**Kick-off: desktop drawing robot for children**

Parents of four- to eight-year-olds want a toy that gets a child drawing away from a screen. We will build a small battery robot with a pen arm: the child puts in a picture card, the robot draws the outline, and the child colours it. It is a character with a rounded head, lit face, ears, antenna and voice. Plan for 50,000 a year.

**It must work with**
- our felt pens: 9.5 mm across, 84 mm long, up to 10 g
- our picture cards: 54 mm wide, 0.4 mm thick, with an eight-field bar code along the lower edge
- any USB-C supply

**Targets**
- Drawing field at least 60 x 50 mm, on loose paper on a table.
- A closed outline meets itself within 1 mm.
- 300 mm of line in 30 s, not counting pen lifts.
- Nib at least 2 mm clear of the paper between strokes.
- Two hours of drawing per charge at 4 W; recharged within 12 hours.
- Without the drawing arm: at most 200 mm wide, 130 mm deep and 190 mm high. Complete: under 600 g.
- One press of an obvious button stops all movement.

**Safety and abuse**
EN 71, EN 62115 and ASTM F963 apply. Children will grab the arm, pull the antenna and knock the robot off the table. A 67 N pull or a 0.9 m drop must free no small part. No finger may reach the mechanism, and the battery opens only with a tool.

**Cost**
Factory cost at most 18 euros, packed.

**Our means**
We are a toy maker with our own toolroom, presses for one and two materials, pad printing, ultrasonic welding, sewing, assembly and packing. Regular suppliers cover circuit boards, turned and stamped metal, die casting, rubber, springs, foam, motors, batteries and cartons.

## Design

## What the arm has to do
The pen weighs 10 g at most, so payload hardly matters. What matters is a 60 x 50 mm field, an outline that closes within 1 mm, and a child who grabs the arm. I plan a field of 70 x 60 mm, starting 33 mm ahead of the face so that the drawing can be seen.

## Two motors that stay at home
A gantry over the paper would draw squarely, but it needs rails around the sheet and has no character. A single jointed arm needs a motor at its elbow: 41 g more out there, and five wires across joints that children pull at.

I choose a flat five-bar linkage. Two shoulders 40 mm apart each turn a bent upper arm, 91 mm from shoulder to elbow, and two 115 mm forearms meet around the pen. The arms carry no wires. From a shoulder, the field's corners lie 97 to 165 mm away, against a full stretch of 206 mm. The elbows therefore stay between about 55 and 106 degrees, far from straight.

## Cheap steppers, made good enough
Gear motors with encoders would know when an arm had been forced, but three of them strain an 18 euro product. I use three identical 5 V steppers, 28 mm across and geared 64:1, each with a home switch. At 4,096 half steps a turn, one step moves the elbow 91 mm x 0.00153 = 0.14 mm.

These gearheads have backlash and poor bearings, so two measures help them:
- A tension spring pulls each shoulder backward with 5.5 to 9.3 mN m, against an estimated 4 to 5 mN m of friction and pen drag.
- Each lever's hub runs in two greased acetal bores, of 9 mm in the cradle below and 7 mm in a keeper plate above. The motor shaft only turns it.

At 30 deg/s a shoulder needs about 9.3 + 5 = 14 mN m, and the stepper gives 20.

## Lifting the pen without a wire
A lifter at the pen would bring wires back into the arm. Instead the shoulder motors and arms sit on a cradle that tilts about a 3 mm steel pin, and the third stepper turns a slanted cam under its nose. Over 40 degrees, the track's 8 mm radius and 23 degree slope raise the nose by 2 x 8 x sin 20 x tan 23 = 2.3 mm. At 42 mm from the hinge that is about 3 degrees. The pen holder, 108 to 168 mm from the hinge, rises 5.7 to 8.8 mm. The weight of arms and motors keeps the cradle on the cam, which needs about 9 mN m of the 13 available. A lift takes 0.8 s.

The pen stands in its tube by its own weight and is free to rise. It follows the paper, and a knock from below only pushes it up.

## Arms that let go
A rigid arm would pass a child's pull into the gearhead. Each upper arm therefore plugs into a collar on its shoulder rod. Two magnets draw it home, and four unevenly spaced teeth with 40 degree flanks seat it in one position only. I estimate that it rides out from 50 mN m. The magnets are stepped and shut in behind lips.

The collar stays on the robot and must take 67 N. The shell's slot catches the rod, about 33 mm inside the collar's end at worst. A plain 7.6 mm ABS rod would see 67 x 33 / 43 = 51 MPa, more than ABS holds. A 4 mm steel pin moulded into it sees at most 67 x 33 / 6.3 = 350 MPa, or about 310 MPa once the ABS around it takes its share, which cold-drawn steel, yielding at about 400 MPa, can carry. EN 71-1 pulls with 90 N, though: 310 x 90 / 67 = 416 MPa, so the pin must become a hardened one.

## A slot that swallows no fingers
The rod's swing needs a slot 57 mm long and 11.4 mm high in each side. Each lever carries a curved shield that closes it from inside. Over the shield's outer band 2.6 mm stays free, because the cradle's tilt raises it by up to 46 x sin 3 = 2.4 mm. Ahead of the shield the slot ends in a blind pocket of the front shell.

## Where to split the head
The collar is 17 mm across and cannot pass an 11.4 mm slot. A vertical seam through slots, ears and large button lets two shells close around finished levers. The shells are 2 mm ABS, with root radii of 0.5 mm. Ribs are 1.2 mm at the tip against sink marks, but draft thickens the deepest to about 2.3 mm at the rear wall, where they must be thinned. A separate base closes them below. Two screws from behind join the shells, and four from below hold feet, base and shells together.

The ear caps are trapped in ribbed slots. The antenna is silicone, soft in a fall, and its flange is squeezed under a cemented strip.

## Moulds for 50,000 a year
At this volume moulding wins for every plastic piece: 26 thermoplastic designs in all. One lever, collar, plug and elbow pin serve both sides. Most visible pieces are ABS. Cradle, keeper, cam and elbow pins are acetal, since they slide or carry bearings. The black polycarbonate face window takes an opal second shot, so 105 lit pixels need no assembly. Antenna and grip pads are compression-moulded silicone, and the cell's pad and speaker gasket are die-cut foam.

Cost shapes the card guide too: it holds the card between a back plate below and a front plate above, so its mould needs no thin blade.

## Power, boards and leads
Two hours at 4 W is 8 Wh. One protected 18650 cell gives 3.7 V x 2.4 Ah = 8.9 Wh. It lies in a closed bay of the base, behind a door with two captive screws, and 1.3 mm of air separates the bay from the shoulder motors. A 0.3 A charger keeps heat low.

Separate boards serve power and motors, charging, buttons, face and card reader. Their leads end in keyed plugs. The shoulder motors' leads are tied to the frame's front posts and keep slack for the tilt.

The large button must stop the robot wherever it is pressed. With one switch in the middle and a leg on each side, a leg would take most of a push at the extreme left or right rim, and about 40 N would be needed. Two 1.6 N switches therefore stand 10 mm left and right of the middle, without legs, and either one is enough. They work a debounced flip-flop on the main board, which drops the power latch by itself, because a controller that hangs could not.

## Building and mending it
1. Motors, levers, springs and keeper go onto the cradle; the cradle is pinned to the frame over the cam.
2. The frame is screwed to the base, and charge and main boards follow.
3. The rear shell, with speaker, reader, buttons and ears, is plugged in and slid home, then the front shell with face and antenna.
4. Feet, cell and door go on from below.
5. The upper arms plug in, and the forearms are pinned on, each with one screw from below.

A parent can change the cell with a screwdriver. Six screws open the shells.

## Check against the brief
- **Field:** met, 70 x 60 mm against 60 x 50. Whether loose paper stays put under the pen is to be tested.
- **Closure within 1 mm:** to be tested. The pen's guides allow 0.2 mm at the nib, and pivot play of 0.1 to 0.15 mm comes on top. The springs' least 5.5 mN m is only a tenth over the estimated 5, so friction must be measured, or backlash returns.
- **Speed:** met. Within the field the nib makes at least 0.52 rad/s x 91 mm x 0.82 = 39 mm/s, so 300 mm takes about 8 s of the 30.
- **Nib clearance:** to be tested. Play and sag take an estimated 3 mm of the lift, leaving 2.7 mm at the near edge.
- **Running time:** to be tested. A new cell gives 8.9 / 4 = 2.2 h if the 4 W are taken at the cell, which leaves little for ageing. Below 8 / 8.9 = 90% of its capacity it misses two hours, so a cell of about 3 Ah must be chosen.
- **Charging:** met; 2.4 / 0.3 = 8 h plus the slow finish, of 12 h allowed. A 3 Ah cell takes 10 h plus the finish.
- **Size:** met. With the arms unplugged, about 177 mm over the collars with rods straight out, 107 mm deep, 170 mm high; the limits are 200, 130 and 190.
- **Mass:** met, 518 g against 600.
- **Pen and cards:** the card fits, with a way of 54.6 x 1 mm; reading its bar code is to be tested. The pen bore is 9.6 mm at its tightest, just 0.1 mm over the pen, so the spread of pens and mouldings must be measured before the bore is fixed.
- **USB-C:** the 13 x 7 mm opening takes the plug's grip; charging from different supplies is to be tested.
- **Stop button:** met. In the middle both switches share the push, which takes at most 2 x 1.6 = 3.2 N. At the left or right rim the nearer switch takes it all, so 1.6 N is enough. At the front or rear rim the cap's far edge bears on the shell, 13 mm behind the middle, and each switch gets about 12 + 13 = 25 parts in 2 x 15 of the push: 1.9 N. The power latch drops without the controller.
- **Fingers:** slots shielded; to be tested with the standard probe.
- **Battery access:** met, two screws.
- **Pull, drop and toy standards:** to be tested, once the rods have hardened pins.
- **Cost:** not costed; the parts list must be priced against 18 euros before tools are ordered. Identical steppers without encoders, shared arm pieces and the bladeless card guide serve it; slides in both shell moulds work against it.

Two more trade-offs remain. Steps are only counted, so a forced arm draws wrongly until it homes again. The controller must home before every drawing, and the client has yet to say whether one spoilt outline is acceptable. With both shoulders far back a forearm would meet the shell, so the controller never steers the nib nearer to the face than the field's near edge, 33 mm ahead of it. Homing turns both rods forward, out of that corner.

design.py (build123d, millimetres) builds the pieces and their assembly, and ends with product, the parts list, where each made piece names the folder of its shop programs. Part 1 of 3:

FILE: design.py
"""Children's drawing robot: a five-bar pen arm on a tilting cradle, inside a rounded cube."""

import math
from functools import cache

from build123d import *


# ---- Moulding and screws
WALL = 2
DRAFT = 1
LONG_DRAFT = 0.6  # on deep ribs, posts and bores
RIB = 1.2
ROOT_R, CORNER_R = 0.5, 1.5  # where ribs and bosses meet a shell, and where two walls meet
GATE_ROOM = 0.4  # a gated edge is set back by this, so that its vestige touches nothing
BOSS, PILOT, CLEAR = 5.6, 2.1, 2.9  # for 2.6 mm thread-forming screws
BOARD = 1.6

# ---- Skin: control rows from the seam outward (y, half width, bottom, top, height of the widest line, fullness above, fullness below)
SEAM_ROW = (0, 55, -4, 128.5, 62, 3.15, 3)
FRONT = (SEAM_ROW, (-8, 54.8, -3.8, 128.3, 62, 3.15, 2.95), (-22, 53.5, -2, 125.5, 62, 3.2, 2.6), (-33, 50, 0, 121.5, 63, 3.3, 2.25),
         (-37.5, 47.5, 7, 119, 65, 3.3, 2.3), (-39, 46.7, 21.5, 118, 67, 3.3, 3.1), (-41, 46.5, 23, 117.5, 68, 3.3, 3.2),
         (-46.5, 45.7, 24, 116.5, 68, 3.3, 3.2), (-48.3, 41.5, 29.5, 112.5, 68, 3.5, 3.5), (-48.5, 37, 37.5, 109, 68, 3.7, 4.2))
REAR = (SEAM_ROW, (14, 54.8, -3.7, 128.2, 62, 3.15, 2.95), (32, 53.3, -2, 127.7, 62, 3.15, 2.6), (53, 40.5, 6, 121, 63, 3, 2.4),
        (57.5, 30, 26, 104, 64, 2.9, 2.6), (58, 10, 54, 76, 65, 2.6, 2.6))
CREST = FRONT[-1][0]  # front of the face rim
FLOOR_Z, SEAM_Z = 4, 20  # underside and rim of the base
LIP = 1.5  # overlap of the shells; their seam runs over the ears
SHELL_SCREWS = [(x, 88) for x in (-39.5, 39.5)]  # x, z
WELL_D, WELL_END, WELL_FOOT = 5.6, -23, 35  # screw wells of the rear shell, which flare from their foot to the wall

# ---- Face
WINDOW = (33, 42, 105, 66, 3.8, 4.5)  # half width, bottom, top, widest line, fullness above and below
WINDOW_LAP, WINDOW_T, WINDOW_CROWN, WINDOW_R = 2.5, 1.2, 2.3, 360  # flange, wall, height and radius of its dome
WINDOW_Y, WINDOW_Z = CREST + WALL, (WINDOW[1] + WINDOW[2]) / 2
DOME_CENTRE = Vector(0, WINDOW_Y - WINDOW_CROWN + WINDOW_R, WINDOW_Z)
DIFFUSER_Y, DIFFUSER_T = WINDOW_Y + WINDOW_T, 1.4
FACE_BOARD_Y, FACE_BOARD = -37, (46, 81)
FACE_Z = 73.75
FACE_SCREWS = [(0, 111), (0, 36.5)]  # x, z
DIFFUSER_POSTS = [(x, FACE_Z + z) for x in (-19, 19) for z in (-24, 24)]  # the face board presses on them
PIXEL_PITCH, PIXEL = 2.7, 2.2
PIXEL_THROAT = 1
PIXEL_PROUD = 0.25  # the pixels stand over the window, so that their rims are blunt
EYE_X, EYE_Z, MOUTH_Z = 14.85, 73, 48.5
EYE = ("..####..", ".######.", "###...##", "###..#.#", "###....#", "###....#", "###....#", "####..##", ".######.", "..####..")
MOUTH = ("##...##", ".#####.")

# ---- Ears, strip, antenna, buttons
EAR_D, EAR_CAP_D, EAR_FLANGE_D = 37, 31, 41
EAR_AT, EAR_LEAN = (52.2, 98.5), 18  # x, z where its axis leaves the shell
EAR_RING, EAR_TOP, EAR_SUNK, EAR_FLANGE_T = 1.2, 4.4, -6.4, 1.4  # heights over the shell
EAR_WALL, EAR_NOTCH = 1.6, 1  # the middle rib of each shell stands in a notch of the flange
EAR_RIBS, EAR_JAW = (-12.5, 0, 12.5), 3.5  # three ribs of each shell reach under the flange and the wall
STRIP_Y, STRIP_L, STRIP_W, STRIP_R = -26.5, 74, 18, 8
STRIP_SUNK, STRIP_PROUD = 1, 0.2
STRIP_PEGS, STRIP_PEG_D = [(x, STRIP_Y) for x in (-16, 16)], 2.4
STRIP_GATE_Z = 113.5  # the right peg runs on into the body, and is gated at its end
HEIGHT = 170
STRIP_Z, STRIP_LEAN = 123.9, 18  # its face under the antenna
ANTENNA_Z, ANTENNA_FOOT_D, ANTENNA_NECK_D = 127.3, 17, 7
ANTENNA_BALL_D, ANTENNA_BALL_Z, RING_D, RING_SECTION = 11.5, 133.3, 30, 8
ANTENNA_ROOT_D, ANTENNA_ROOT_TAPER, ANTENNA_TAIL = 10.5, 3, (3, 7)  # the root is drawn through the strip by its tail
ANTENNA_FLANGE_D, ANTENNA_FLANGE_T, ANTENNA_SQUEEZE = 15, 2, 0.3  # squeezed between the strip and a cup of the shell
ANTENNA_SEAT_Z, ANTENNA_BOSS_D = 119.3, ANTENNA_FLANGE_D + 0.4
ANTENNA_CUP_Z = ANTENNA_SEAT_Z - ANTENNA_FLANGE_T + ANTENNA_SQUEEZE
BUTTON_Y, LARGE_D, SMALL_D, SMALL_X, SMALL_LEAN = 6, 24, 10, 22.5, 11.4
LARGE_TOP, SMALL_TOP = 129.6, 128.2
SMALL_PAD_D, SMALL_PAD_H = 7, 0.3  # the raised middle of a small button
LARGE_FLANGE_Z, SMALL_FLANGE_Z = 125.4, 124.2  # 0.4 under the shell, so that no key is held down
LARGE_FLANGE_T, BUTTON_PLAY = 1.4, 0.2
KEY_Z, KEY_H, KEY_TRAVEL = 121.5, 5, 0.25  # tops of the tactile switches
BUTTON_STROKE = KEY_TRAVEL + 0.25  # every switch has closed before two legs of the cap stand on the board
KEY_POST_D = 3  # the caps' legs are no wider than this post, so that a cap that tips still closes its switch
LARGE_KEY_X, SMALL_LEGS = 10, 4.6  # from the middle; the large button has a switch near its left rim and one near its right, and no legs
LARGE_WING_W = 11
BUTTON_BOARD_Z, BUTTON_BOARD = KEY_Z - KEY_H - BOARD, (59.2, 21)
BUTTON_BOARD_Y = 4
BUTTON_RIB_X, BUTTON_TAB = 30.6, (2.5, 13)  # the board lies between two ribs, with a tab in each
BUTTON_JAW_X, BUTTON_JAW = 15, 8  # two more ribs carry it between the buttons, and guide the card behind them

# ---- Feet
FOOT_D, FOOT_H, FOOT_BORE, FOOT_SEAT_Z = 25, 17, 16.4, 13.4
FOOT_PLACES = ((33, -34), (31, 40))  # front and rear
FOOT_OFFSET, FOOT_BOSS_Z = 4.5, 17.2  # its screw stands off the middle, toward the body
PAD_T = 0.8
FEET = [(s * x, y, math.degrees(math.atan2(-math.copysign(1, y), -s))) for x, y in FOOT_PLACES for s in (-1, 1)]  # x, y, way of the screw
FOOT_SCREWS = [(x + FOOT_OFFSET * math.cos(math.radians(a)), y + FOOT_OFFSET * math.sin(math.radians(a))) for x, y, a in FEET]
CORNER_BOSS_W, CORNER_BOSS_H = 5.2, 6.5

# ---- Linkage
SHOULDER_X, SHOULDER_Y, ARM_Z = 20, 14.5, 55
ELBOW_OUT, ELBOW_AHEAD = 80, 44  # the elbow, along the shoulder rod and forward of it
FOREARM = 115
ROD_RANGE = (-24, 41)  # the rod, forward of straight sideways: 5 to 70 for the line to the elbow
ROD_POSE = {-1: 34, 1: 13}  # left, right
ROD_D, GROOVE_W, GROOVE_TOP = 7.6, 3.2, 0.6
SPINE_D, SPINE_L = 4, 50  # an ISO 2338 pin is moulded into each shoulder rod: 67 N on the collar's end gives 310 MPa in it
SPINE_HOLDS, SPINE_HOLD_D, KEYWAY_TOP = (11, 26, 53.5), 2.4, -1.2  # where the mould holds it
COLLAR_AT, COLLAR_L, COLLAR_D, COLLAR_STEP, COLLAR_END_D = 51, 17, 17, 10.5, 15
ROD_SOCKET, GLUE_GAP = 5.5, 0.15  # rods are cemented in a fixture that holds the arm level
MAGNET_D, MAGNET_L, MAGNET_NOSE_D, MAGNET_NOSE_L = 5.5, 3, 4.2, 1.2  # stepped, and shut in behind a lip
PLUG_AT = COLLAR_AT + ROD_SOCKET + MAGNET_L
PLUG_D, PLUG_L = 12.4, 8.8
TEETH, TOOTH_W, TOOTH_H, TOOTH_FLANK = (45, 135, 215, 325), 0.7, 1.2, 40  # they seat one way only, without play, and ride out from 50 mN m, three times the arm's weight
ARM_D, ARM_BEND_AT, ARM_BEND_R = 9, 70, 16
ELBOW_D, ELBOW_LOW, ELBOW_SPLIT, ELBOW_TOP = 16, 43.5, 49.5, 55
ARM_FALL = (2, 33)  # the upper arm sinks to its boss between these distances ahead of the rod
ELBOW_PIN_D, ELBOW_HEAD_D, ELBOW_HEAD_T, ELBOW_SEAT, ELBOW_WEB = 5, 13, 1.2, 2, 1.8
ELBOW_FLATS = 3.8  # across the pin's foot, so that its screw can't turn it
END_PLAY, PIVOT_PLAY, JOURNAL_PLAY = 0.05, 0.1, 0.15  # on each face, on diameters to 7, and on larger ones; all pivots are greased
BAR_W, BAR_T, BAR_CORE = 9.5, 5, 0.3
HOLDER_D, HOLDER_LOW, HOLDER_SPLIT, HOLDER_TOP, CAP_T = 20.4, 42, 51.8, 58.5, 1.3
HOLDER_RIM = 1.8  # a fine step runs round the foot of the holder's collar
JOURNAL_D, SPIGOT_D, SPIGOT_L = 17.6, 14, 6.3
PEN_D, PEN_L, PEN_NECK_D, NIB_L, PEN_PLUG_L, PEN_FLUTES = 9.5, 84, 7.4, 4.7, 5, 12
TUBE_D, TUBE_LOW, PEN_BORE, PEN_STEP_Z = 12.8, 11.5, PEN_D + 0.15, 12.7  # the arms' sag lets the pen float about 3 mm over the step

# ---- Shoulder drives
MOTOR_Z, MOTOR_TURN = 45, 20  # face of the ears; the cans lie ahead of the shafts, turned outward
DECK_TOP = MOTOR_Z + WALL
BEARING_TOP, KEEPER_Z = 50, 62
HUB_D, LOWER_JOURNAL_D, UPPER_JOURNAL_D, RUNNING = 11, 9, 7, 0.2
SHAFT_GRIP, CRUSH_RIBS = 0.08, (-1.1, 1.1)  # two ribs on each flat of a shaft's socket are crushed, by this much across
SHIELD_R, SHIELD_H, BACKING_R, BACKING_T, BACKING_H, SHIELD_ARC = 33.6, 8, 31.4, 1.4, 13.4, 152
SLOT_Y, SLOT_Z, SLOT_R = (-21.2, 36), (50.2, 61.6), 3
POCKET_X, POCKET_PLAY = 40, 1.7  # a blind pocket of the front shell shuts the slot ahead of the shield, which tilts up and back
TAIL_R, HOOK_PIN_D, SPRING_Z = 9.5, 2.4, 57.2
SPRING_D, SPRING_WIRE, SPRING_COILS, SPRING_FREE = 3.6, 0.25, 20, 11.4  # 5.5 to 9.3 mN m on the lever, against the gearhead's backlash
ANCHOR = (10, -11)
KEEPER = [(14, -14.5), (14, 4), (27, 8), (27, 21), (5, 29.5)]  # right half of its plate
KEEPER_SCREWS = [(0, -7), (0, 25)]
HOME_AT, HOME_PRESS = 15, 0.55  # plunger from the shoulder; its stroke at the end of travel: the rod meets it at 39, outside the drawing field
CRADLE = [(4, -19), (6, -15), (38, -10), (44, 6), (44, 17), (33, 30)]  # right half of its deck

# ---- Pen lift and frame
HINGE_Y, HINGE_Z, HINGE_D, HINGE_L, LIFT = 27, 35, 3, 60, 3  # the holder rises 6 to 9 mm, of which the arms' sag takes about 3
HINGE_HEAD, HINGE_END = (5, 1), 2.6  # the pin slides in up to its head, and a clip holds its end
CLIP_GROOVE, CLIP_D, CLIP_T = 2.3, 6, 0.6  # DIN 6799
CHEEK_T, LUG_W = 3, 6.6
CRADLE_LUG = HINGE_L / 2 - CHEEK_T - RUNNING  # outer faces of the cradle's lugs
FRAME_Z = 27
FRAME_TOP = FRAME_Z + WALL
FRAME = [(25.5, -37), (25.5, -18), (14, -11), (14, -7), (6, -2), (6, 19), (12, 23), (31, 23), (31, 40)]  # right half of its deck
CAM_AT, CAM_Z, CAM_SLOPE, CAM_SWING = (-8, -15), 40, 23, 40
CAM_TRACK_R, CAM_TRACK_W, CAM_LOW, CAM_DISC_TOP, CAM_TOP = 8, 3, 29.6, 35.6, 43.2
LOBE_R, LOBE_OFFSET, LIFT_SWITCH_Z = 11.1, 1.9, 31.7
FOLLOWER_D = 4.4
FRAME_SCREWS = [(x, -32) for x in (-14, 14)]
CHARGE_SCREWS = [(x, 35) for x in (-11, 11)]  # through the charge board and the frame
POSTS, POST_D = [(s * x, y) for x, y in ((22, -24), (20, 35.5)) for s in (-1, 1)], 6.2
MAIN_Z, MAIN_BOARD, MAIN_Y = 71, (58, 68), 5.5
CHARGE_Z, CHARGE_BOARD, CHARGE_Y = 32, (31, 23), 42.5
USB_OPENING, USB_Z = (13, 7), CHARGE_Z + BOARD + 1.6  # for a USB-C plug's grip, 12.35 x 6.5
CELL_D, CELL_L, CELL_Y, CELL_Z = 18.6, 67, 14.5, 13  # protected 18650 cell
CELL_PAD, CELL_PAD_SQUEEZE = (56, 7, 1.5), 0.5
BAY, BAY_R, BAY_WALL = (69, 19.4), 5.7, 1.4  # the cell's closed bay; 1.3 of air lies between its roof and the motors
BAY_TOP = CELL_Z + CELL_D / 2 + CELL_PAD[2] - CELL_PAD_SQUEEZE
NICHE_W, NICHE_END, NICHE_TOP = 15, 38.5, 18  # behind the bay, open to the door: the plug goes straight up into its socket
DOOR_LAP, DOOR_LUG, DOOR_PLAY, DOOR_BELLY = 0.8, 7.5, 0.15, 1.5  # the cell comes out through the floor
DOOR_SCREWS = [(side * 16, CELL_Y + side * 15) for side in (-1, 1)]
CAPTIVE_L, CAPTIVE_WAIST, CAPTIVE_HOLE = 12, (1.9, 7), 2.3  # undone, the thread stays behind the door's narrow hole
CELL_PLUG_Y, CELL_PLUG, CELL_PLUG_IN = 33, (6.6, 3.4, 7.5), 5
RECEPTACLE, RECEPTACLE_FLANGE, RECEPTACLE_Z = (8.4, 5.2), (13, 6.6, 1.2), 14  # its flange lies on the niche's roof, under two ribs of the frame
RECEPTACLE_TOP = NICHE_TOP + BAY_WALL + RECEPTACLE_FLANGE[2]
TIE_Z, TIE_W, TIE_T, TIE_BUNDLE = 42, 2.5, 1, 2.6  # the shoulder motors' leads are tied to the front posts

# ---- Speaker and card reader
SPEAKER_D, SPEAKER_Z, SPEAKER_Y, SPEAKER_RIM = 36, 80, 53.5, 1.2
CLAMP_T, CLAMP_PITCH = 4.5, 47
GASKET, GASKET_SQUEEZE = (SPEAKER_D - 0.2, SPEAKER_D - 3.6, 1.5), 0.45  # outside, inside, thickness
CARD_W, CARD_GAP, CARD_Y, CARD_LOW = 54, 1, 29, 90
GUIDE_T, GUIDE_TOP, GUIDE_SPLIT = 1.5, 120, 96  # the front plate ends just over the sensors, so that no card lands on them
GUIDE_TONGUE, LEAD_IN = (24, 123.2), 0.8  # width and top of the tongue under the slot
GUIDE_SCREWS = [(x, 85.5) for x in (-24.5, 24.5)]
READER_Y, READER_BOARD, READER_Z = 26.1, (58, 20), 91.5

# ---- Bought units
CAN_D, CAN_H, CAN_OFFSET, EAR_PITCH, EAR_T = 28, 19, 8, 35, 0.8  # 28 mm geared stepper
MOTOR_BOSS_D, SHAFT_D, SHAFT_L, FLATS, FLATS_L = 9, 5, 10, 3, 6
COVER_W, COVER_OUT = 14.6, 17
MOTOR_BOSS_H = 5.8
SWITCH_L, SWITCH_H, SWITCH_T, SWITCH_FOOT, SWITCH_PITCH, SWITCH_TAGS = 12.8, 6.5, 5.8, 1.5, 6.5, 5.08  # detector switch
SWITCH_BOSS, SWITCH_PILOT = 4, 1.3  # for 1.7 mm screws
PLUNGER_X, PLUNGER_D, PLUNGER_FREE, PLUNGER_STROKE = -1.5, 1.6, 7.2, 2.1  # it switches after 0.3

CUT = Mode.SUBTRACT
LOW = (Align.CENTER, Align.CENTER, Align.MIN)
tan, sin, cos = (lambda a, f=f: f(math.radians(a)) for f in (math.tan, math.sin, math.cos))


# ---- Features that many pieces share
def spot(axis, u, v, w):
    """The point w along an axis; u and v are the other two coordinates in the order x, y, z."""
    return Vector(*{"x": (w, u, v), "y": (u, w, v), "z": (u, v, w)}[axis])


def post(d, root, tip, at=((0, 0),), axis="z", draft=DRAFT, mode=Mode.ADD):
    """Round bosses or holes, d across at the tip and wider toward the root or mouth."""
    length = abs(tip - root)
    planes = [Plane(spot(axis, u, v, root), z_dir=spot(axis, 0, 0, tip - root)) for u, v in at]
    add([Solid.make_cone(d / 2 + length * tan(draft), d / 2, length, p) if draft else Solid.make_cylinder(d / 2, length, p) for p in planes], mode=mode)


def slab(us, vs, root, tip, axis="z", draft=DRAFT, mode=Mode.ADD):
    """A rib or pocket that spans us and vs at the tip and is wider toward the root or mouth."""
    (u0, u1), (v0, v1), more = sorted(us), sorted(vs), abs(tip - root) * tan(draft)
    a, b = ([spot(axis, u, v, w) for u, v in ((u0 - g, v0 - g), (u1 + g, v0 - g), (u1 + g, v1 + g), (u0 - g, v1 + g))] for w, g in ((root, more), (tip, 0)))
    sides = [a, b, *([a[k - 1], a[k], b[k], b[k - 1]] for k in range(4))]
    add(Solid(Shell([Face(Wire.make_polygon(corners)) for corners in sides])), mode=mode)


def about(middle, size):
    return middle - size / 2, middle + size / 2


def turned(profile, mode=Mode.ADD):
    """A body of revolution about z through the corners (r, z)."""
    add(Solid.revolve(Face(Wire.make_polygon([(r, 0, z) for r, z in profile])), 360, Axis.Z), mode=mode)


def both_sides(half):
    return [*half, *((-x, y) for x, y in reversed(half))]


def places(location, points):
    return [((location * Pos(*p)).position.X, (location * Pos(*p)).position.Y) for p in points]


def spline(rows, t):
    """The row at t (0 to 1) on the cubic B-spline that the control rows span."""
    spans = len(rows) - 3
    knots = [0, 0, 0, *(k / spans for k in range(spans + 1)), 1, 1, 1]
    first = max(0, min(int(t * spans), spans - 1))
    near = list(rows[first:first + 4])
    for level in (1, 2, 3):
        for j in range(3, level - 1, -1):
            f = (t - knots[first + j]) / (knots[first + j + 4 - level] - knots[first + j])
            near[j] = [a + f * (b - a) for a, b in zip(near[j - 1], near[j])]
    return near[3]


def on_section(row, angle):
    y, half, low, high, mid, above, below = row
    reach, n = (high - mid, above) if sin(angle) > 0 else (mid - low, below)
    r = (abs(cos(angle)) ** n + abs(sin(angle)) ** n) ** (-1 / n)
    return Vector(half * r * cos(angle), y, mid + reach * r * sin(angle))


ROUND = [7.5 * k - 90 for k in range(48)]


def closed(points):
    return Wire([Edge.make_spline(points, periodic=True, parameters=list(range(len(points) + 1)))])


def skin_section(rows, t, inset):
    """The outline at t, moved inward square to the skin."""
    points, way = [], math.copysign(1, rows[-1][0])
    for angle in ROUND:
        here = on_section(spline(rows, t), angle)
        along = on_section(spline(rows, t + 0.001), angle) - on_section(spline(rows, t - 0.001), angle)
        across = on_section(spline(rows, t), angle + 0.5) - on_section(spline(rows, t), angle - 0.5)
        moved = here - (along if t else Vector(0, way, 0)).cross(across).normalized() * inset * way
        points.append(Vector(moved.X, here.Y - way * inset * t, moved.Z) if t in (0, 1) else moved)
    return closed(points)


@cache
def skin(rows, inset=0):
    """The front or rear half of the body as a solid, inset from the outside."""
    count = 3 * len(rows)
    return Solid.make_loft([skin_section(rows, 1 - (1 - k / count) ** 1.3, inset) for k in range(count + 1)])


def seam_face(inset):
    return Face(skin_section(FRONT, 0, inset))


def window_outline(y, more=0, size=1):
    half, low, high, mid, above, below = WINDOW
    row = (y, half * size + more, mid + (low - mid) * size - more, mid + (high - mid) * size + more, mid, above, below)
    return closed([on_section(row, angle) for angle in ROUND])


def strip_prism(more=0):
    with BuildSketch(Plane.XY.offset(100), mode=Mode.PRIVATE) as plan:
        with Locations((0, STRIP_Y)):
            RectangleRounded(STRIP_L + 2 * more, STRIP_W + 2 * more, STRIP_R + more)
    return Solid.extrude(plan.sketch.face(), (0, 0, 35))


def antenna_pedestal():
    foot, neck = ANTENNA_FOOT_D / 2, ANTENNA_NECK_D / 2
    with BuildPart(mode=Mode.PRIVATE) as pedestal:
        turned([(0, -8), (foot, -8), (foot, 0.1), (foot - 0.7, 0.9), (neck + 2.6, 1.3), (neck + 1, 1.8), (neck, 2.6), (0, 2.6)])
    return Pos(0, STRIP_Y, STRIP_Z) * Rot(STRIP_LEAN, 0, 90) * pedestal.part


def pixels():
    spots = []
    for pattern, x, z in ((EYE, -EYE_X, EYE_Z), (EYE, EYE_X, EYE_Z), (MOUTH, 0, MOUTH_Z)):
        for i, line in enumerate(pattern):
            spots += [(x + (j - (len(line) - 1) / 2) * PIXEL_PITCH, z - (i - (len(pattern) - 1) / 2) * PIXEL_PITCH) for j, lit in enumerate(line) if lit == "#"]
    return spots


# ---- Where things stand; side is -1 on the left and 1 on the right
def ear_place(side):
    return Pos(side * EAR_AT[0], 0, EAR_AT[1]) * Rot(0, side * (90 - EAR_LEAN), 0)


def rod_place(side, angle=None):
    """x runs outward along the shoulder rod."""
    angle = ROD_POSE[side] if angle is None else angle
    return Pos(side * SHOULDER_X, SHOULDER_Y, 0) * Rot(0, 0, side * (90 - angle) - 90)


def elbow(side, angle=None):
    return (rod_place(side, angle) * Pos(ELBOW_OUT, -side * ELBOW_AHEAD, 0)).position


def pen(left=None, right=None):
    a, b = elbow(-1, left), elbow(1, right)
    return (a + b) / 2 + (b - a).normalized().cross(Vector(0, 0, 1)) * math.sqrt(FOREARM ** 2 - (b - a).length ** 2 / 4)


def forearm_place(side):
    way = pen() - elbow(side)
    return Pos(elbow(side)) * Rot(0, 0, math.degrees(math.atan2(way.Y, way.X)))


def motor_place(side):
    """Side 0 is the lift motor."""
    return Pos(side * SHOULDER_X, SHOULDER_Y, MOTOR_Z) * Rot(0, 0, side * MOTOR_TURN) if side else Pos(*CAM_AT, FRAME_Z) * Rot(0, 0, 90)


def motor_screws(side):
    return places(motor_place(side), [(x, -CAN_OFFSET) for x in about(0, EAR_PITCH)])


def switch_place(side):
    """Side 0 is the lift's home switch."""
    tip = Pos(-PLUNGER_X, -PLUNGER_FREE, -SWITCH_T / 2)
    if not side:
        return Pos(CAM_AT[0] + LOBE_R + 0.02 - LOBE_OFFSET * sin(CAM_SWING / 2), CAM_AT[1] - LOBE_OFFSET * cos(CAM_SWING / 2), LIFT_SWITCH_Z + SWITCH_T / 2) * Rot(0, 0, 90) * tip
    return rod_place(side, ROD_RANGE[1]) * Pos(HOME_AT, -side * (ROD_D / 2 - HOME_PRESS), ARM_Z) * Rot(90 - 90 * side, 0, 0) * Rot(0, 180, 0) * tip


def switch_screws(side):
    return places(switch_place(side), [(x, 0) for x in about(0, SWITCH_PITCH)])


def switch_seat(side):
    return ARM_Z - SWITCH_T / 2 if side else LIFT_SWITCH_Z


def tie_circles():
    """Radius of a front post at the tie, and how far outboard of its middle the lead passes."""
    r = POST_D / 2 + (MAIN_Z - TIE_Z) * tan(LONG_DRAFT)
    return r, r + TIE_BUNDLE / 2


def spring_ends(side):
    """Where the hooks bear, on the far sides of the anchor and of the lever's tail."""
    a, b = Vector(side * ANCHOR[0], ANCHOR[1], SPRING_Z), (rod_place(side) * Pos(-TAIL_R, 0, SPRING_Z)).position
    step = (b - a).normalized() * (HOOK_PIN_D / 2)
    return a - step, b + step


# ---- Shells and base
def ear_ribs(way, far):
    """In the ear's frame: ribs with a slot for its flange, whose lower jaws reach in under its wall."""
    low = EAR_SUNK - EAR_FLANGE_T
    with BuildPart(mode=Mode.PRIVATE) as ribs:
        for x in EAR_RIBS:
            reach = lambda d, more: way * (math.sqrt((d / 2) ** 2 - x ** 2) + more)
            slab(about(x, RIB), (low - EAR_JAW, 3), far, reach(EAR_D - 2 * EAR_WALL, -0.6), "y", LONG_DRAFT)
            slab(about(x, 4), (EAR_SUNK - 0.5, 5), 0, reach(EAR_D, 1 if x else 0.4), "y", LONG_DRAFT, CUT)
            slab(about(x, 4), (low - 0.05, EAR_SUNK + 0.1), 0, reach(EAR_FLANGE_D, 0.9 if x else 0.1 - EAR_NOTCH), "y", LONG_DRAFT, CUT)
    return ribs.part


def slot_pocket(side, far):
    """The blind pocket behind the front end of a rod's slot; its wall, roof and floor close in on the shield."""
    (low, high), shoulder = SLOT_Z, [(side * SHOULDER_X, SHOULDER_Y)]
    corners = lambda edges: edges.filter_by(lambda edge: abs((edge % 0).Y) > 0.9 and abs(edge.center().X) < POCKET_X + 2 * WALL)
    with BuildPart(mode=Mode.PRIVATE) as pocket:
        slab((side * POCKET_X, side * 60), (low - RIB - 0.3, high + RIB + 0.3), far, -LIP - 0.5, "y", LONG_DRAFT)
        fillet(corners(pocket.edges()), CORNER_R + RIB)
        slab((side * (POCKET_X + RIB + 0.5), side * 62), (low + 0.2, high - 0.2), 0, far, "y", LONG_DRAFT, CUT)
        fillet(corners(pocket.edges(Select.LAST)), CORNER_R)
        post(2 * (BACKING_R + POCKET_PLAY), low - 3, high + 3, shoulder, draft=0, mode=CUT)
        post(2 * (SHIELD_R + POCKET_PLAY), low + 0.2, high - 0.2, shoulder, draft=0, mode=CUT)
    return pocket.part


def shell_fittings(way):
    """Ribs and bosses of a shell, run on into its wall; way is -1 for the front and 1 for the rear."""
    far, jaw_low = way * 58, BUTTON_BOARD_Z - BUTTON_JAW
    with BuildPart(mode=Mode.PRIVATE) as fittings:
        for side in (-1, 1):  # the button board lies in slots
            slab(about(side * BUTTON_RIB_X, RIB), (BUTTON_BOARD_Z - 4, 127), far, way * 0.5, "y", LONG_DRAFT)
            if way > 0:
                slab(about(side * BUTTON_JAW_X, RIB), (GUIDE_SPLIT + 0.7, 128), far, 0.5, "y", LONG_DRAFT)
        slab((-35, 35), (BUTTON_BOARD_Z, BUTTON_BOARD_Z + BOARD + 0.2), 0, BUTTON_BOARD_Y + way * (BUTTON_TAB[1] / 2 + 0.1), "y", LONG_DRAFT, CUT)
        if way > 0:
            slab((-20, 20), (BUTTON_BOARD_Z, BUTTON_BOARD_Z + BOARD + 0.2), 0, BUTTON_BOARD_Y + BUTTON_BOARD[1] / 2 + 0.2, "y", LONG_DRAFT, CUT)
            slab((-20, 20), (CARD_LOW, jaw_low), 0, CARD_Y + CARD_GAP / 2 + 0.1, "y", LONG_DRAFT, CUT)
        add([ear_place(side) * ear_ribs(way, far) for side in (-1, 1)])
        for x, y in FOOT_SCREWS:
            if y * way > 0:
                slab(about(x, CORNER_BOSS_W), (SEAM_Z - 1, SEAM_Z + CORNER_BOSS_H), far, y - way * CORNER_BOSS_W / 2, "y", LONG_DRAFT)
    return fittings.part


def shell_room(rows, fittings):
    """The room inside a shell, rounded at the roots of its ribs and bosses."""
    whole = skin(rows, WALL)
    room = (whole - fittings).solid()
    return room.fillet(ROOT_R, new_edges(whole, fittings, combined=room))


def card_slot():
    """Through the rear shell's roof and the two ribs under it."""
    with BuildPart(mode=Mode.PRIVATE) as slot:
        slab(about(0, CARD_W + 1), about(CARD_Y, CARD_GAP + 0.2), 135, BUTTON_BOARD_Z - BUTTON_JAW - 0.2, draft=LONG_DRAFT)
    return slot.part


def seam_openings(way):
    """The halves of the ear holes, rod slots and large button's hole that lie in one shell."""
    ears = [ear_place(side) * Solid.make_cylinder(EAR_D / 2 + 0.1, 12, Plane.XY.offset(EAR_SUNK + 0.1)) for side in (-1, 1)]
    end, (low, high) = SLOT_Y[way > 0], SLOT_Z
    more = (abs(end) + 3) * tan(LONG_DRAFT)
    with BuildSketch(Plane.YZ, mode=Mode.PRIVATE) as slot:
        Polygon((-way * 3, low - more), (end, low), (end, high), (-way * 3, high + more), align=None)
        fillet(slot.vertices().group_by(Axis.X)[-1 if way > 0 else 0], SLOT_R)
    slots = [Solid.extrude(Pos(side * 45, 0, 0) * slot.sketch.face(), (side * 15, 0, 0)) for side in (-1, 1)]
    return [*ears, *slots, Solid.make_cylinder(LARGE_D / 2 + BUTTON_PLAY, 10, Plane((0, BUTTON_Y, LARGE_FLANGE_Z - 2)))]


def shell_openings(way):
    add(seam_openings(way), mode=CUT)
    add(Solid.make_box(130, 130, 30, Plane((-65, -65, SEAM_Z - 30))), mode=CUT)
    post(PILOT, SEAM_Z, SEAM_Z + CORNER_BOSS_H + 1, [p for p in FOOT_SCREWS if p[1] * way > 0], draft=0, mode=CUT)


def make_front_shell():
    antenna, cup = [(0, STRIP_Y)], ANTENNA_BOSS_D + 3
    with BuildPart() as pads:  # the antenna's cup, and the bosses of the face board
        slab(about(0, cup), (ANTENNA_CUP_Z - 1.5, 128), CREST, STRIP_Y + cup / 2, "y", LONG_DRAFT)
        fillet(pads.faces().sort_by(Axis.Y)[-1].edges().filter_by(Axis.Z), cup / 2 - 1)
        post(BOSS - 0.2, CREST, FACE_BOARD_Y, FACE_SCREWS, "y")
    with BuildPart() as inside:
        add([shell_fittings(-1), *(slot_pocket(side, CREST) for side in (-1, 1))])
        post(BOSS, CREST, WELL_END, SHELL_SCREWS, "y", LONG_DRAFT)
    with BuildPart() as shell:
        add(skin(FRONT))
        add(shell_room(FRONT, inside.part) - pads.part, mode=CUT)
        post(PILOT - 0.1, WELL_END, WELL_END - 8, SHELL_SCREWS, "y", LONG_DRAFT, CUT)
        post(PILOT - 0.1, FACE_BOARD_Y, FACE_BOARD_Y - 7.5, FACE_SCREWS, "y", LONG_DRAFT, CUT)
        add(Solid.extrude(seam_face(WALL / 2 - 0.05), (0, -LIP - 0.2, 0)), mode=CUT)  # rebate for the rear shell's lip
        add(Solid.make_loft([window_outline(CREST - 0.5, 3), window_outline(WINDOW_Y - 0.5), window_outline(WINDOW_Y + 0.1)], ruled=True), mode=CUT)
        add(Solid.extrude(Face(window_outline(WINDOW_Y, WINDOW_LAP + 0.1)), (0, 3, 0)), mode=CUT)  # seat of the window
        add(strip_prism(0.1) - skin(FRONT, STRIP_SUNK), mode=CUT)
        post(STRIP_PEG_D + 0.2, 130, 118, STRIP_PEGS, draft=0, mode=CUT)
        post(ANTENNA_BOSS_D + 0.2, 130, ANTENNA_CUP_Z, antenna, draft=LONG_DRAFT, mode=CUT)
        post(ANTENNA_TAIL[0] + 0.6, ANTENNA_CUP_Z, ANTENNA_CUP_Z - 2, antenna, draft=0, mode=CUT)
        shell_openings(-1)
    return shell.part


def make_rear_shell():
    back = REAR[-1][0]
    clamp_screws = [(0, z) for z in about(SPEAKER_Z, CLAMP_PITCH)]
    well = lambda y: WELL_D + 2.8 + 2 * (y - WELL_END) * tan(LONG_DRAFT)
    with BuildPart() as inside:
        add(shell_fittings(1))
        post(SPEAKER_D + 3, back, SPEAKER_Y - 1, [(0, SPEAKER_Z)], "y")
        post(SPEAKER_D + 0.3, SPEAKER_Y - 1, SPEAKER_Y, [(0, SPEAKER_Z)], "y", mode=CUT)
        post(SPEAKER_D - 3, SPEAKER_Y, back, [(0, SPEAKER_Z)], "y", mode=CUT)
        post(BOSS, back, SPEAKER_Y - SPEAKER_RIM - CLAMP_T, clamp_screws, "y")
        post(BOSS, back, CARD_Y + CARD_GAP / 2 + GUIDE_T, GUIDE_SCREWS, "y", LONG_DRAFT)
        post(well(WELL_FOOT), back, WELL_FOOT, SHELL_SCREWS, "y")
        post(well(0), WELL_FOOT, 0, SHELL_SCREWS, "y", LONG_DRAFT)
    with BuildPart() as shell:
        add(skin(REAR))
        add(shell_room(REAR, inside.part), mode=CUT)
        post(well(WELL_END), 0, WELL_END, SHELL_SCREWS, "y", LONG_DRAFT)
        add(Solid.extrude(seam_face(WALL / 2 + 0.05), (0, -LIP, 0)) - Solid.extrude(seam_face(WALL), (0, -LIP, 0)))
        post(WELL_D, back, WELL_END + WALL, SHELL_SCREWS, "y", LONG_DRAFT, CUT)
        post(CLEAR, WELL_END, WELL_END + WALL, SHELL_SCREWS, "y", 0, CUT)
        post(PILOT - 0.1, SPEAKER_Y - 6, SPEAKER_Y + 1.3, clamp_screws, "y", LONG_DRAFT, CUT)
        post(PILOT - 0.1, CARD_Y, CARD_Y + 10, GUIDE_SCREWS, "y", LONG_DRAFT, CUT)
        with BuildSketch(Plane.XZ.offset(-SPEAKER_Y)):  # grille
            for k in range(-3, 4):
                with Locations((0, SPEAKER_Z + 4.2 * k)):
                    SlotOverall(2 * math.sqrt(15.6 ** 2 - (4.2 * k) ** 2), 2.2)
        extrude(amount=-10, mode=CUT)
        with BuildSketch(Plane.XZ.offset(-CHARGE_Y)):
            with Locations((0, USB_Z)):
                RectangleRounded(*USB_OPENING, 2.5)
        extrude(amount=-20, mode=CUT)
        add(card_slot(), mode=CUT)
        post(SMALL_D + 2 * BUTTON_PLAY, 130, 120, [(x, BUTTON_Y) for x in (-SMALL_X, SMALL_X)], draft=0, mode=CUT)
        shell_openings(1)
    return shell.part


def foot_room(more):
    """The room of a foot, enlarged all round and drawn straight down from its widest line."""
    r, mid = FOOT_D / 2 + more, FOOT_H / 2
    crown = Edge.make_spline([(more + FOOT_D / 2 * cos(a), 0, mid + (mid + more) * sin(a)) for a in range(0, 91, 15)], [(-0.02, 0, 1), (-1, 0, 0)])
    rest = Wire.make_polygon([(more, 0, FOOT_H + more), (0, 0, FOOT_H + more), (0, 0, 0), (r + mid * 0.02, 0, 0), (r, 0, mid)], close=False)
    return Solid.revolve(Face(Wire([crown, *rest.edges()])), 360, Axis.Z)


def bowl(inset, top=SEAM_Z):
    layer = Solid.make_box(130, 130, top - FLOOR_Z - inset, Plane((-65, -65, FLOOR_Z + inset)))
    return (skin(FRONT, inset) & layer) + (skin(REAR, inset) & layer)


def cell_bay(more, root):
    """The room of the cell and the niche of its plug, from root upward and enlarged by more."""
    with BuildPart(mode=Mode.PRIVATE) as bay:
        slab(about(0, BAY[0] + 2 * more), about(CELL_Y, BAY[1] + 2 * more), root, BAY_TOP + more)
        fillet(bay.edges().filter_by(Axis.X).group_by(Axis.Z)[-1], BAY_R + more)
        slab(about(0, NICHE_W + 2 * more), (CELL_Y, NICHE_END + more), root, NICHE_TOP + more)
    return bay.part


def door_plate(more, short=0):
    """The door's outline, enlarged by more; its tab over the niche ends sooner by short."""
    lap = DOOR_LAP + more
    with BuildSketch(Plane.XY.offset(FLOOR_Z), mode=Mode.PRIVATE) as plan:
        with Locations((0, CELL_Y)):
            RectangleRounded(BAY[0] + 2 * lap, BAY[1] + 2 * lap, lap)
            RectangleRounded(NICHE_W + 2 * lap, NICHE_END + lap - short - CELL_Y, lap, align=(Align.CENTER, Align.MIN))
        for x, y in DOOR_SCREWS:
            with Locations((x, (y + CELL_Y) / 2)):
                SlotCenterToCenter(abs(y - CELL_Y), DOOR_LUG + 2 * more, rotation=90)
    return Solid.extrude(plan.sketch.face(), (0, 0, WALL))


def make_base():
    frame_screws, inner = FRAME_SCREWS + CHARGE_SCREWS, FLOOR_Z + WALL
    thread, tip = FLOOR_Z + CAPTIVE_WAIST[1], FLOOR_Z + CAPTIVE_L
    with BuildPart() as inside:
        add([Pos(x, y) * Rot(0, 0, a) * foot_room(WALL) for x, y, a in FEET])
        post(BOSS + 2.6, inner, SEAM_Z, FOOT_SCREWS)
        post(BOSS + 2 * (FRAME_Z - SEAM_Z) * tan(LONG_DRAFT), inner - 1, SEAM_Z, frame_screws, draft=LONG_DRAFT)
        for x, y in DOOR_SCREWS:  # roofs over the door's lugs, and webs from their bosses to the bay
            slab(about(x, DOOR_LUG + 4), about(y, DOOR_LUG + 4), inner - 1, inner + 1.5)
            slab(about(x, BOSS - 1), (y, (y + CELL_Y) / 2), inner, tip + 1)
        post(BOSS, inner, tip + 2.3, DOOR_SCREWS)
    with BuildPart() as base:
        add(bowl(0))
        add(bowl(WALL) - inside.part, mode=CUT)
        add(cell_bay(BAY_WALL, inner - 0.5))
        post(BOSS, SEAM_Z, FRAME_Z, frame_screws, draft=LONG_DRAFT)
        add([Pos(x, y) * Rot(0, 0, a) * foot_room(0.15) for x, y, a in FEET], mode=CUT)
        post(BOSS + 0.2, FOOT_SEAT_Z, FOOT_BOSS_Z, FOOT_SCREWS, mode=CUT)
        post(CLEAR, FOOT_BOSS_Z, SEAM_Z, FOOT_SCREWS, draft=0, mode=CUT)
        post(PILOT - 0.1, FRAME_Z, FRAME_Z - 8, frame_screws, draft=LONG_DRAFT, mode=CUT)
        post(CLEAR, FLOOR_Z, FRAME_Z - 9.5, frame_screws, draft=LONG_DRAFT, mode=CUT)
        add([door_plate(DOOR_PLAY), cell_bay(0, inner - 1)], mode=CUT)
        slab(about(0, RECEPTACLE[0] + 0.2), about(CELL_PLUG_Y, RECEPTACLE[1] + 0.2), NICHE_TOP, NICHE_TOP + BAY_WALL, draft=0, mode=CUT)
        post(CLEAR, inner, thread, DOOR_SCREWS, draft=LONG_DRAFT, mode=CUT)
        post(PILOT - 0.1, thread, tip + 0.8, DOOR_SCREWS, draft=LONG_DRAFT, mode=CUT)
    return base.part


def make_cell_door():
    """The cell lies in its trough."""
    axis, half = [(CELL_Y, CELL_Z)], CELL_L / 2 + 0.3
    with BuildPart() as door:
        post(CELL_D + 2 * DOOR_BELLY, -half - RIB, half + RIB, axis, "x", 0)
        split(bisect_by=Plane.XY.offset(FLOOR_Z + WALL / 2), keep=Keep.BOTTOM)
        add(door_plate(0, GATE_ROOM))
        post(CELL_D, -half, half, axis, "x", 0, CUT)
        post(CAPTIVE_HOLE, FLOOR_Z, FLOOR_Z + WALL, DOOR_SCREWS, draft=0, mode=CUT)
    return door.part


def make_foot():
    r, mid = FOOT_D / 2, FOOT_H / 2
    with BuildPart() as foot:
        with BuildSketch(Plane.XZ):
            with BuildLine():
                Spline([(r * cos(a), mid + mid * sin(a)) for a in range(0, 91, 15)], tangents=[(-0.02, 1), (-1, 0)])
                Polyline((0, FOOT_H), (0, PAD_T), (FOOT_BORE / 2 + 1, PAD_T))
                TangentArc((r, mid), (FOOT_BORE / 2 + 1, PAD_T), tangent=(-0.02, -1))
            make_face()
        revolve(axis=Axis.Z)
        post(BOSS, FOOT_SEAT_Z, FOOT_BOSS_Z, [(FOOT_OFFSET, 0)])
        post(FOOT_BORE, PAD_T, PAD_T + 3, draft=0, mode=CUT)
        post(FOOT_BORE - 0.4, PAD_T + 3, FOOT_SEAT_Z, mode=CUT)
        post(CLEAR, FOOT_SEAT_Z, FOOT_H + 1, [(FOOT_OFFSET, 0)], draft=0, mode=CUT)
        for end in (0, FOOT_H):  # a flat for the gate, inside the base's pocket
            slab((r - GATE_ROOM, FOOT_D), (-r, r), end, mid, mode=CUT)
    return foot.part


def make_grip_pad():
    r = FOOT_BORE / 2 + 0.3
    with BuildPart() as pad:
        turned([(0, 0), (r + 0.3, 0), (r + 0.6, PAD_T), (r, PAD_T), (r, PAD_T + 2.3), (r - 0.5, PAD_T + 2.8), (r - 2, PAD_T + 2.8), (r - 2.1, 1.8), (0, 1.8)])
    return pad.part


# ---- Face
def dome(depth, more):
    """The window's bulge, depth behind its face, inside its outline moved out by more."""
    ball = Pos(DOME_CENTRE) * Solid.make_sphere(WINDOW_R - depth)
    return ball & Solid.extrude(Face(window_outline(WINDOW_Y - 4, more)), (0, 4 + max(depth, WINDOW_T), 0))


def pixel_funnels():
    """A square funnel through the window for each pixel, square to the dome and widest at its face."""
    levels = ((-PIXEL_PROUD, PIXEL - 0.1), (-0.03, PIXEL), (WINDOW_T + 0.2, PIXEL_THROAT))
    funnel = Solid.make_loft([Wire.make_rect(size, size, Plane.XY.offset(depth)) for depth, size in levels], ruled=True)
    ways = [Vector(-x, math.sqrt(WINDOW_R ** 2 - x ** 2 - (z - WINDOW_Z) ** 2), WINDOW_Z - z) for x, z in pixels()]
    return [Plane(DOME_CENTRE - way, x_dir=way.cross(Vector(0, 0, 1)), z_dir=way) * funnel for way in ways]


def make_face_window():
    """Glossy black; it is the mask of the lit face too."""
    with BuildPart() as window:
        extrude(Face(window_outline(WINDOW_Y, WINDOW_LAP)), WINDOW_T, dir=(0, 1, 0))
        add(dome(0, -0.1))
        add(dome(WINDOW_T, -1.3), mode=CUT)
        add(pixel_funnels(), mode=CUT)
    return window.part


def make_diffuser():
    """Opal light guide, moulded onto the window as a second shot: it fills each pixel."""
    with BuildPart() as diffuser:
        extrude(Face(window_outline(DIFFUSER_Y, WINDOW_LAP)), DIFFUSER_T, dir=(0, 1, 0))
        add(dome(WINDOW_T, -1.3))
        add(dome(WINDOW_T + DIFFUSER_T, -3), mode=CUT)
        add(pixel_funnels())
        post(2.4, DIFFUSER_Y + 0.3, FACE_BOARD_Y, DIFFUSER_POSTS, "y")
    return diffuser.part


# ---- Trim
def make_ear_cap():
    r, cap, low, t = EAR_D / 2, EAR_CAP_D / 2, EAR_SUNK - EAR_FLANGE_T, EAR_WALL
    with BuildPart() as ear:
        with BuildSketch(Plane.XZ) as section:
            Polygon((0, EAR_TOP), (cap - 1.8, EAR_TOP), (cap - 1.5, EAR_TOP - 0.3), (cap - 0.1, EAR_TOP - 0.3), (cap, EAR_RING), (r - 0.15, EAR_RING), (r, EAR_SUNK), (EAR_FLANGE_D / 2, EAR_SUNK),
                    (EAR_FLANGE_D / 2, low), (r - t, low), (r - t - 0.15, EAR_RING - t), (cap - t, EAR_RING - t), (cap - t - 0.1, EAR_TOP - t - 0.3), (0, EAR_TOP - t - 0.3), align=None)
            fillet([v for v in section.vertices() if (round(v.X, 2), round(v.Y, 2)) in ((round(cap - 0.1, 2), round(EAR_TOP - 0.3, 2)), (round(r - 0.15, 2), EAR_RING))], 1)
        revolve(axis=Axis.Z)
        for way in (-1, 1):
            slab(about(0, RIB + 0.3), (way * (EAR_FLANGE_D / 2 - EAR_NOTCH), way * EAR_FLANGE_D), low, EAR_SUNK, mode=CUT)
    return ear.part


def make_top_strip():
    at = [(0, STRIP_Y)]
    with BuildPart() as boss:
        post(ANTENNA_BOSS_D, ANTENNA_Z, ANTENNA_SEAT_Z, at, draft=LONG_DRAFT)
        split(bisect_by=Plane(Pos(0, STRIP_Y, STRIP_Z - 0.5) * Rot(STRIP_LEAN, 0, 0)), keep=Keep.BOTTOM)
    with BuildPart() as strip:
        add(skin(FRONT, -STRIP_PROUD))
        add(antenna_pedestal())
        add(strip_prism(), mode=Mode.INTERSECT)
        add(skin(FRONT, STRIP_SUNK - 0.04), mode=CUT)
        add(boss.part)
        post(STRIP_PEG_D, STRIP_Z - 1, STRIP_Z - 3.4, STRIP_PEGS, draft=0)
        post(STRIP_PEG_D - 0.3, STRIP_Z - 3, STRIP_GATE_Z, STRIP_PEGS[1:], draft=LONG_DRAFT)
        post(ANTENNA_ROOT_D, ANTENNA_Z + 2, ANTENNA_SEAT_Z, at, draft=ANTENNA_ROOT_TAPER, mode=CUT)
    return strip.part


def make_antenna():
    flange, tail, seat = ANTENNA_FLANGE_D / 2, ANTENNA_TAIL[0] / 2, ANTENNA_SEAT_Z - ANTENNA_Z
    ring, low = HEIGHT - RING_D / 2 - ANTENNA_Z, seat - ANTENNA_FLANGE_T
    with BuildPart() as antenna:
        post(ANTENNA_ROOT_D, 2, seat, draft=ANTENNA_ROOT_TAPER)
        add(Pos(0, -STRIP_Y, -ANTENNA_Z) * antenna_pedestal(), mode=Mode.INTERSECT)
        turned([(0, seat), (flange, seat), (flange, low + 0.8), (flange - 0.8, low), (tail, low), (tail, low - ANTENNA_TAIL[1] + 1), (tail - 0.6, low - ANTENNA_TAIL[1]), (0, low - ANTENNA_TAIL[1])])
        post(ANTENNA_NECK_D, seat, ring - 12.5, draft=0)
        with Locations((0, 0, ANTENNA_BALL_Z - ANTENNA_Z)):
            Sphere(ANTENNA_BALL_D / 2)
        with Locations((0, 0, ring)):
            Torus((RING_D - RING_SECTION) / 2, RING_SECTION / 2, rotation=(90, 0, 0))
    return antenna.part


def button_legs(out, root, lean=0):
    for x in (-out, out):
        slab(about(x, RIB), about(0, KEY_POST_D), root - x * tan(lean), BUTTON_STROKE - KEY_H)


def make_large_button():
    """The wings of its flange lie between two ribs of the shell, which keep it from turning."""
    r, top, flange = LARGE_D / 2, LARGE_TOP - KEY_Z, LARGE_FLANGE_Z - KEY_Z
    with BuildPart() as button:
        with BuildSketch(Plane.XY.offset(flange)):
            Circle(r + 1.3)
            RectangleRounded(2 * (BUTTON_JAW_X - 1), LARGE_WING_W, 1)
        extrude(amount=-LARGE_FLANGE_T)
        turned([(0, top), (r - 0.6, top), (r - 0.06, top - 0.5), (r, flange), (0, flange)])
        post(LARGE_D - 3, flange - LARGE_FLANGE_T, top - 1.6, mode=CUT)
        post(KEY_POST_D, top - 1, 0, [(x, 0) for x in (-LARGE_KEY_X, LARGE_KEY_X)])
    return button.part


def make_small_button():
    """Its top and flange lean with the shell, which keeps it from turning."""
    top, flange = (Pos(0, 0, z - KEY_Z) * Rot(0, SMALL_LEAN, 0) for z in (SMALL_TOP, SMALL_FLANGE_Z))
    with BuildPart() as button:
        post(SMALL_D - 0.15, 0, 9, draft=LONG_DRAFT + 0.2)
        split(bisect_by=Plane(top), keep=Keep.BOTTOM)
        fillet(button.faces().sort_by(Axis.Z)[-1].edges(), 0.6)
        add(Solid.make_cone(SMALL_PAD_D / 2, SMALL_PAD_D / 2 - SMALL_PAD_H, SMALL_PAD_H, Plane(top)))
        split(bisect_by=Plane(flange), keep=Keep.TOP)
        extrude(flange * Face(Wire.make_circle(SMALL_D / 2 + 1.3)), 1, dir=(0, 0, -1))
        post(SMALL_D - 2.8, 0, SMALL_TOP - KEY_Z - 2, mode=CUT)
        post(KEY_POST_D, SMALL_TOP - KEY_Z - 1.5, 0)
        button_legs(SMALL_LEGS, SMALL_FLANGE_Z - KEY_Z - 0.5, SMALL_LEAN)
    return button.part


# ---- Frame and drives
def hinge_lug(inner, outer, root):
    """Its hole has a lead-in on the outer face."""
    way, side, at, hole = math.copysign(1, HINGE_Z - root), math.copysign(1, outer), [(HINGE_Y, HINGE_Z)], HINGE_D + PIVOT_PLAY
    slab((inner, outer), about(HINGE_Y, LUG_W), root, HINGE_Z + way * (LUG_W / 2 - 0.1), draft=LONG_DRAFT)
    post(hole, inner - side, outer + side, at, "x", 0, CUT)
    post(hole, outer + side * 0.2, outer - side * 0.3, at, "x", 45, CUT)


def switch_bosses(side, under):
    """Two bosses for a microswitch's screws, on a deck whose underside is at under."""
    post(SWITCH_BOSS, under + WALL, switch_seat(side), switch_screws(side))
    post(SWITCH_PILOT - 0.05, switch_seat(side), under, switch_screws(side), draft=LONG_DRAFT, mode=CUT)

def make_frame():
    with BuildPart() as frame:
        with BuildSketch(Plane.XY.offset(FRAME_Z)) as deck:
            Polygon(*both_sides(FRAME), align=None)
            fillet(deck.vertices(), 2)
        extrude(amount=WALL)
        post(POST_D, FRAME_TOP, MAIN_Z, POSTS, draft=LONG_DRAFT)
        post(3.2, FRAME_Z, MAIN_Z - 9, POSTS, draft=LONG_DRAFT, mode=CUT)
        post(PILOT - 0.1, MAIN_Z, MAIN_Z - 9, POSTS, draft=LONG_DRAFT, mode=CUT)
        post(BOSS, FRAME_TOP, FRAME_Z + MOTOR_BOSS_H, motor_screws(0))
        post(PILOT - 0.1, FRAME_Z + MOTOR_BOSS_H, FRAME_Z, motor_screws(0), draft=LONG_DRAFT, mode=CUT)
        post(MOTOR_BOSS_D + RUNNING, FRAME_Z, FRAME_TOP, [CAM_AT], draft=0, mode=CUT)
        post(BOSS, FRAME_TOP, CHARGE_Z, CHARGE_SCREWS)
        post(CLEAR, CHARGE_Z, FRAME_Z, FRAME_SCREWS + CHARGE_SCREWS, draft=LONG_DRAFT, mode=CUT)
        for side in (-1, 1):
            hinge_lug(side * (HINGE_L / 2 - CHEEK_T), side * HINGE_L / 2, FRAME_TOP)
            slab(about(side * (RECEPTACLE_FLANGE[0] - RIB) / 2, RIB), about(CELL_PLUG_Y, RECEPTACLE[1]), FRAME_Z, RECEPTACLE_TOP + 0.1)
            slab(about(side * 4, RIB), (7, 28), FRAME_TOP, FRAME_TOP + 4)
        switch_bosses(0, FRAME_Z)
    return frame.part


def follower_z():
    """The middle of the follower's ball as it lies on the cam, pen down."""
    return CAM_Z - CAM_TRACK_R * sin(CAM_SWING / 2) * tan(CAM_SLOPE) + FOLLOWER_D / 2 / cos(CAM_SLOPE)


def make_cradle():
    shoulders, follower = [(side * SHOULDER_X, SHOULDER_Y) for side in (-1, 1)], (CAM_AT[0] + CAM_TRACK_R, CAM_AT[1])
    anchors = [(side * ANCHOR[0], ANCHOR[1]) for side in (-1, 1)]
    with BuildPart() as cradle:
        with BuildSketch(Plane.XY.offset(MOTOR_Z)) as deck:
            Polygon(*both_sides(CRADLE), align=None)
            fillet(deck.vertices(), 2.5)
        extrude(amount=WALL)
        post(LOWER_JOURNAL_D + 4, DECK_TOP, BEARING_TOP, shoulders)
        post(LOWER_JOURNAL_D + JOURNAL_PLAY, MOTOR_Z, BEARING_TOP, shoulders, draft=0, mode=CUT)
        post(BOSS, DECK_TOP, KEEPER_Z, KEEPER_SCREWS, draft=LONG_DRAFT)
        post(PILOT - 0.1, KEEPER_Z, KEEPER_Z - 7, KEEPER_SCREWS, draft=LONG_DRAFT, mode=CUT)
        post(CLEAR, MOTOR_Z, KEEPER_Z - 7, KEEPER_SCREWS, draft=LONG_DRAFT, mode=CUT)
        post(3.7, DECK_TOP, SPRING_Z - SPRING_D / 2 - 0.2, anchors)
        post(HOOK_PIN_D - 0.1, DECK_TOP, KEEPER_Z + WALL, anchors, draft=LONG_DRAFT)  # they locate the keeper plate too
        post(FOLLOWER_D, MOTOR_Z, follower_z(), [follower])
        with Locations((*follower, follower_z())):
            Sphere(FOLLOWER_D / 2)
        for side in (-1, 1):
            post(BOSS, DECK_TOP, MOTOR_Z + MOTOR_BOSS_H, motor_screws(side))
            post(PILOT - 0.1, MOTOR_Z + MOTOR_BOSS_H, MOTOR_Z, motor_screws(side), draft=LONG_DRAFT, mode=CUT)
            hinge_lug(side * (CRADLE_LUG - CHEEK_T), side * CRADLE_LUG, MOTOR_Z)
            switch_bosses(side, MOTOR_Z)
    return cradle.part


def make_keeper_plate():
    shoulders = [(side * SHOULDER_X, SHOULDER_Y) for side in (-1, 1)]
    with BuildPart() as keeper:
        with BuildSketch(Plane.XY.offset(KEEPER_Z)) as plate:
            Polygon(*both_sides(KEEPER), align=None)
            fillet(plate.vertices(), 3)
        extrude(amount=WALL)
        post(UPPER_JOURNAL_D + 3.4, KEEPER_Z + WALL, KEEPER_Z + WALL + 1, shoulders)
        post(UPPER_JOURNAL_D + PIVOT_PLAY, KEEPER_Z, KEEPER_Z + WALL + 1, shoulders, draft=0, mode=CUT)
        post(CLEAR, KEEPER_Z, KEEPER_Z + WALL, KEEPER_SCREWS, draft=0, mode=CUT)
        post(HOOK_PIN_D + 0.1, KEEPER_Z, KEEPER_Z + WALL, [(side * ANCHOR[0], ANCHOR[1]) for side in (-1, 1)], draft=0, mode=CUT)
    return keeper.part


def shaft_socket(face, low, spare):
    """A press fit on the stepper's 5 mm shaft with flats 3 mm apart; face is that of the motor's ears, and spare the room over the shaft's end."""
    flats, end, wide = face + SHAFT_L - FLATS_L + 0.2, face + SHAFT_L + spare, FLATS + 0.1
    post(SHAFT_D + 1.2, low, flats, mode=CUT)
    with BuildSketch(Plane.XY.offset(flats), mode=Mode.PRIVATE) as socket:
        Circle(SHAFT_D / 2 - 0.01)
        Rectangle(2 * SHAFT_D, wide, mode=Mode.INTERSECT)
    extrude(socket.sketch, end - flats, mode=CUT)
    for x in CRUSH_RIBS:
        for side in (-1, 1):
            slab(about(x, 0.6), (flats + 0.8, end + 0.1), side * (wide / 2 + 0.05), side * (FLATS - SHAFT_GRIP) / 2, "y", 60)


def spine_place():
    return Pos(HUB_D / 2, 0, ARM_Z) * Rot(0, 90, 0)


def groove(x0, x1, z, depth_to):
    """The core-out under a rod or bar along x."""
    slab((x0, x1), about(0, GROOVE_W), z - 5, depth_to, mode=CUT)


def make_shoulder_lever():
    """Moulded over the steel pin in its rod."""
    hub, low, high = HUB_D / 2, LOWER_JOURNAL_D / 2, UPPER_JOURNAL_D / 2
    inner, top = BACKING_R - BACKING_T, KEEPER_Z - 0.2
    with BuildPart(mode=Mode.PRIVATE) as end_draft:
        for way in (-1, 1):
            slab((inner - 2, SHIELD_R + 2), (-1, 1), ARM_Z + way * BACKING_H, ARM_Z)
    with BuildPart() as lever:
        with BuildSketch(Plane.XZ.rotated((0, 0, -SHIELD_ARC / 2))):  # the shield: a band in the shell's slot, on a backing behind it
            upper = [(inner, 0), (inner + 0.1, BACKING_H / 2), (BACKING_R, BACKING_H / 2), (BACKING_R + 0.05, SHIELD_H / 2), (SHIELD_R - 0.1, SHIELD_H / 2), (SHIELD_R, 0)]
            Polygon(*((r, ARM_Z + h) for r, h in upper), *((r, ARM_Z - h) for r, h in upper[-2:0:-1]), align=None)
        revolve(axis=Axis.Z, revolution_arc=SHIELD_ARC)
        add([Rot(0, 0, way * SHIELD_ARC / 2) * Pos(0, way * 0.9) * end_draft.part for way in (-1, 1)], mode=CUT)
        turned([(0, DECK_TOP), (low - 0.4, DECK_TOP), (low, DECK_TOP + 0.4), (low, BEARING_TOP), (hub - 0.1, BEARING_TOP), (hub, ARM_Z), (hub - 0.12, top), (high, top), (high, top + 2.8), (high - 0.4, top + 3.2), (0, top + 3.2)])
        post(ROD_D, 0, COLLAR_AT + ROD_SOCKET, [(0, ARM_Z)], "x", 0)
        add(spine_place() * make_rod_pin(), mode=CUT)
        groove(COLLAR_AT + 0.2, COLLAR_AT + ROD_SOCKET + 1, ARM_Z, ARM_Z + KEYWAY_TOP)
        for way in (-1, 1):
            post(SPINE_HOLD_D, ARM_Z + way * ROD_D, ARM_Z + way, [(x, 0) for x in SPINE_HOLDS], mode=CUT)
        slab((-TAIL_R - 2, -hub + 1), (-2, 2), SPRING_Z - SPRING_D / 2 - 0.2, ARM_Z - 3, draft=0)
        post(HOOK_PIN_D - 0.1, ARM_Z - 1, top, [(-TAIL_R, 0)], draft=LONG_DRAFT)
        post(4.2, top + 3.2, MOTOR_Z + SHAFT_L + 1.8, mode=CUT)
        shaft_socket(MOTOR_Z, DECK_TOP, 0.4)
    return lever.part
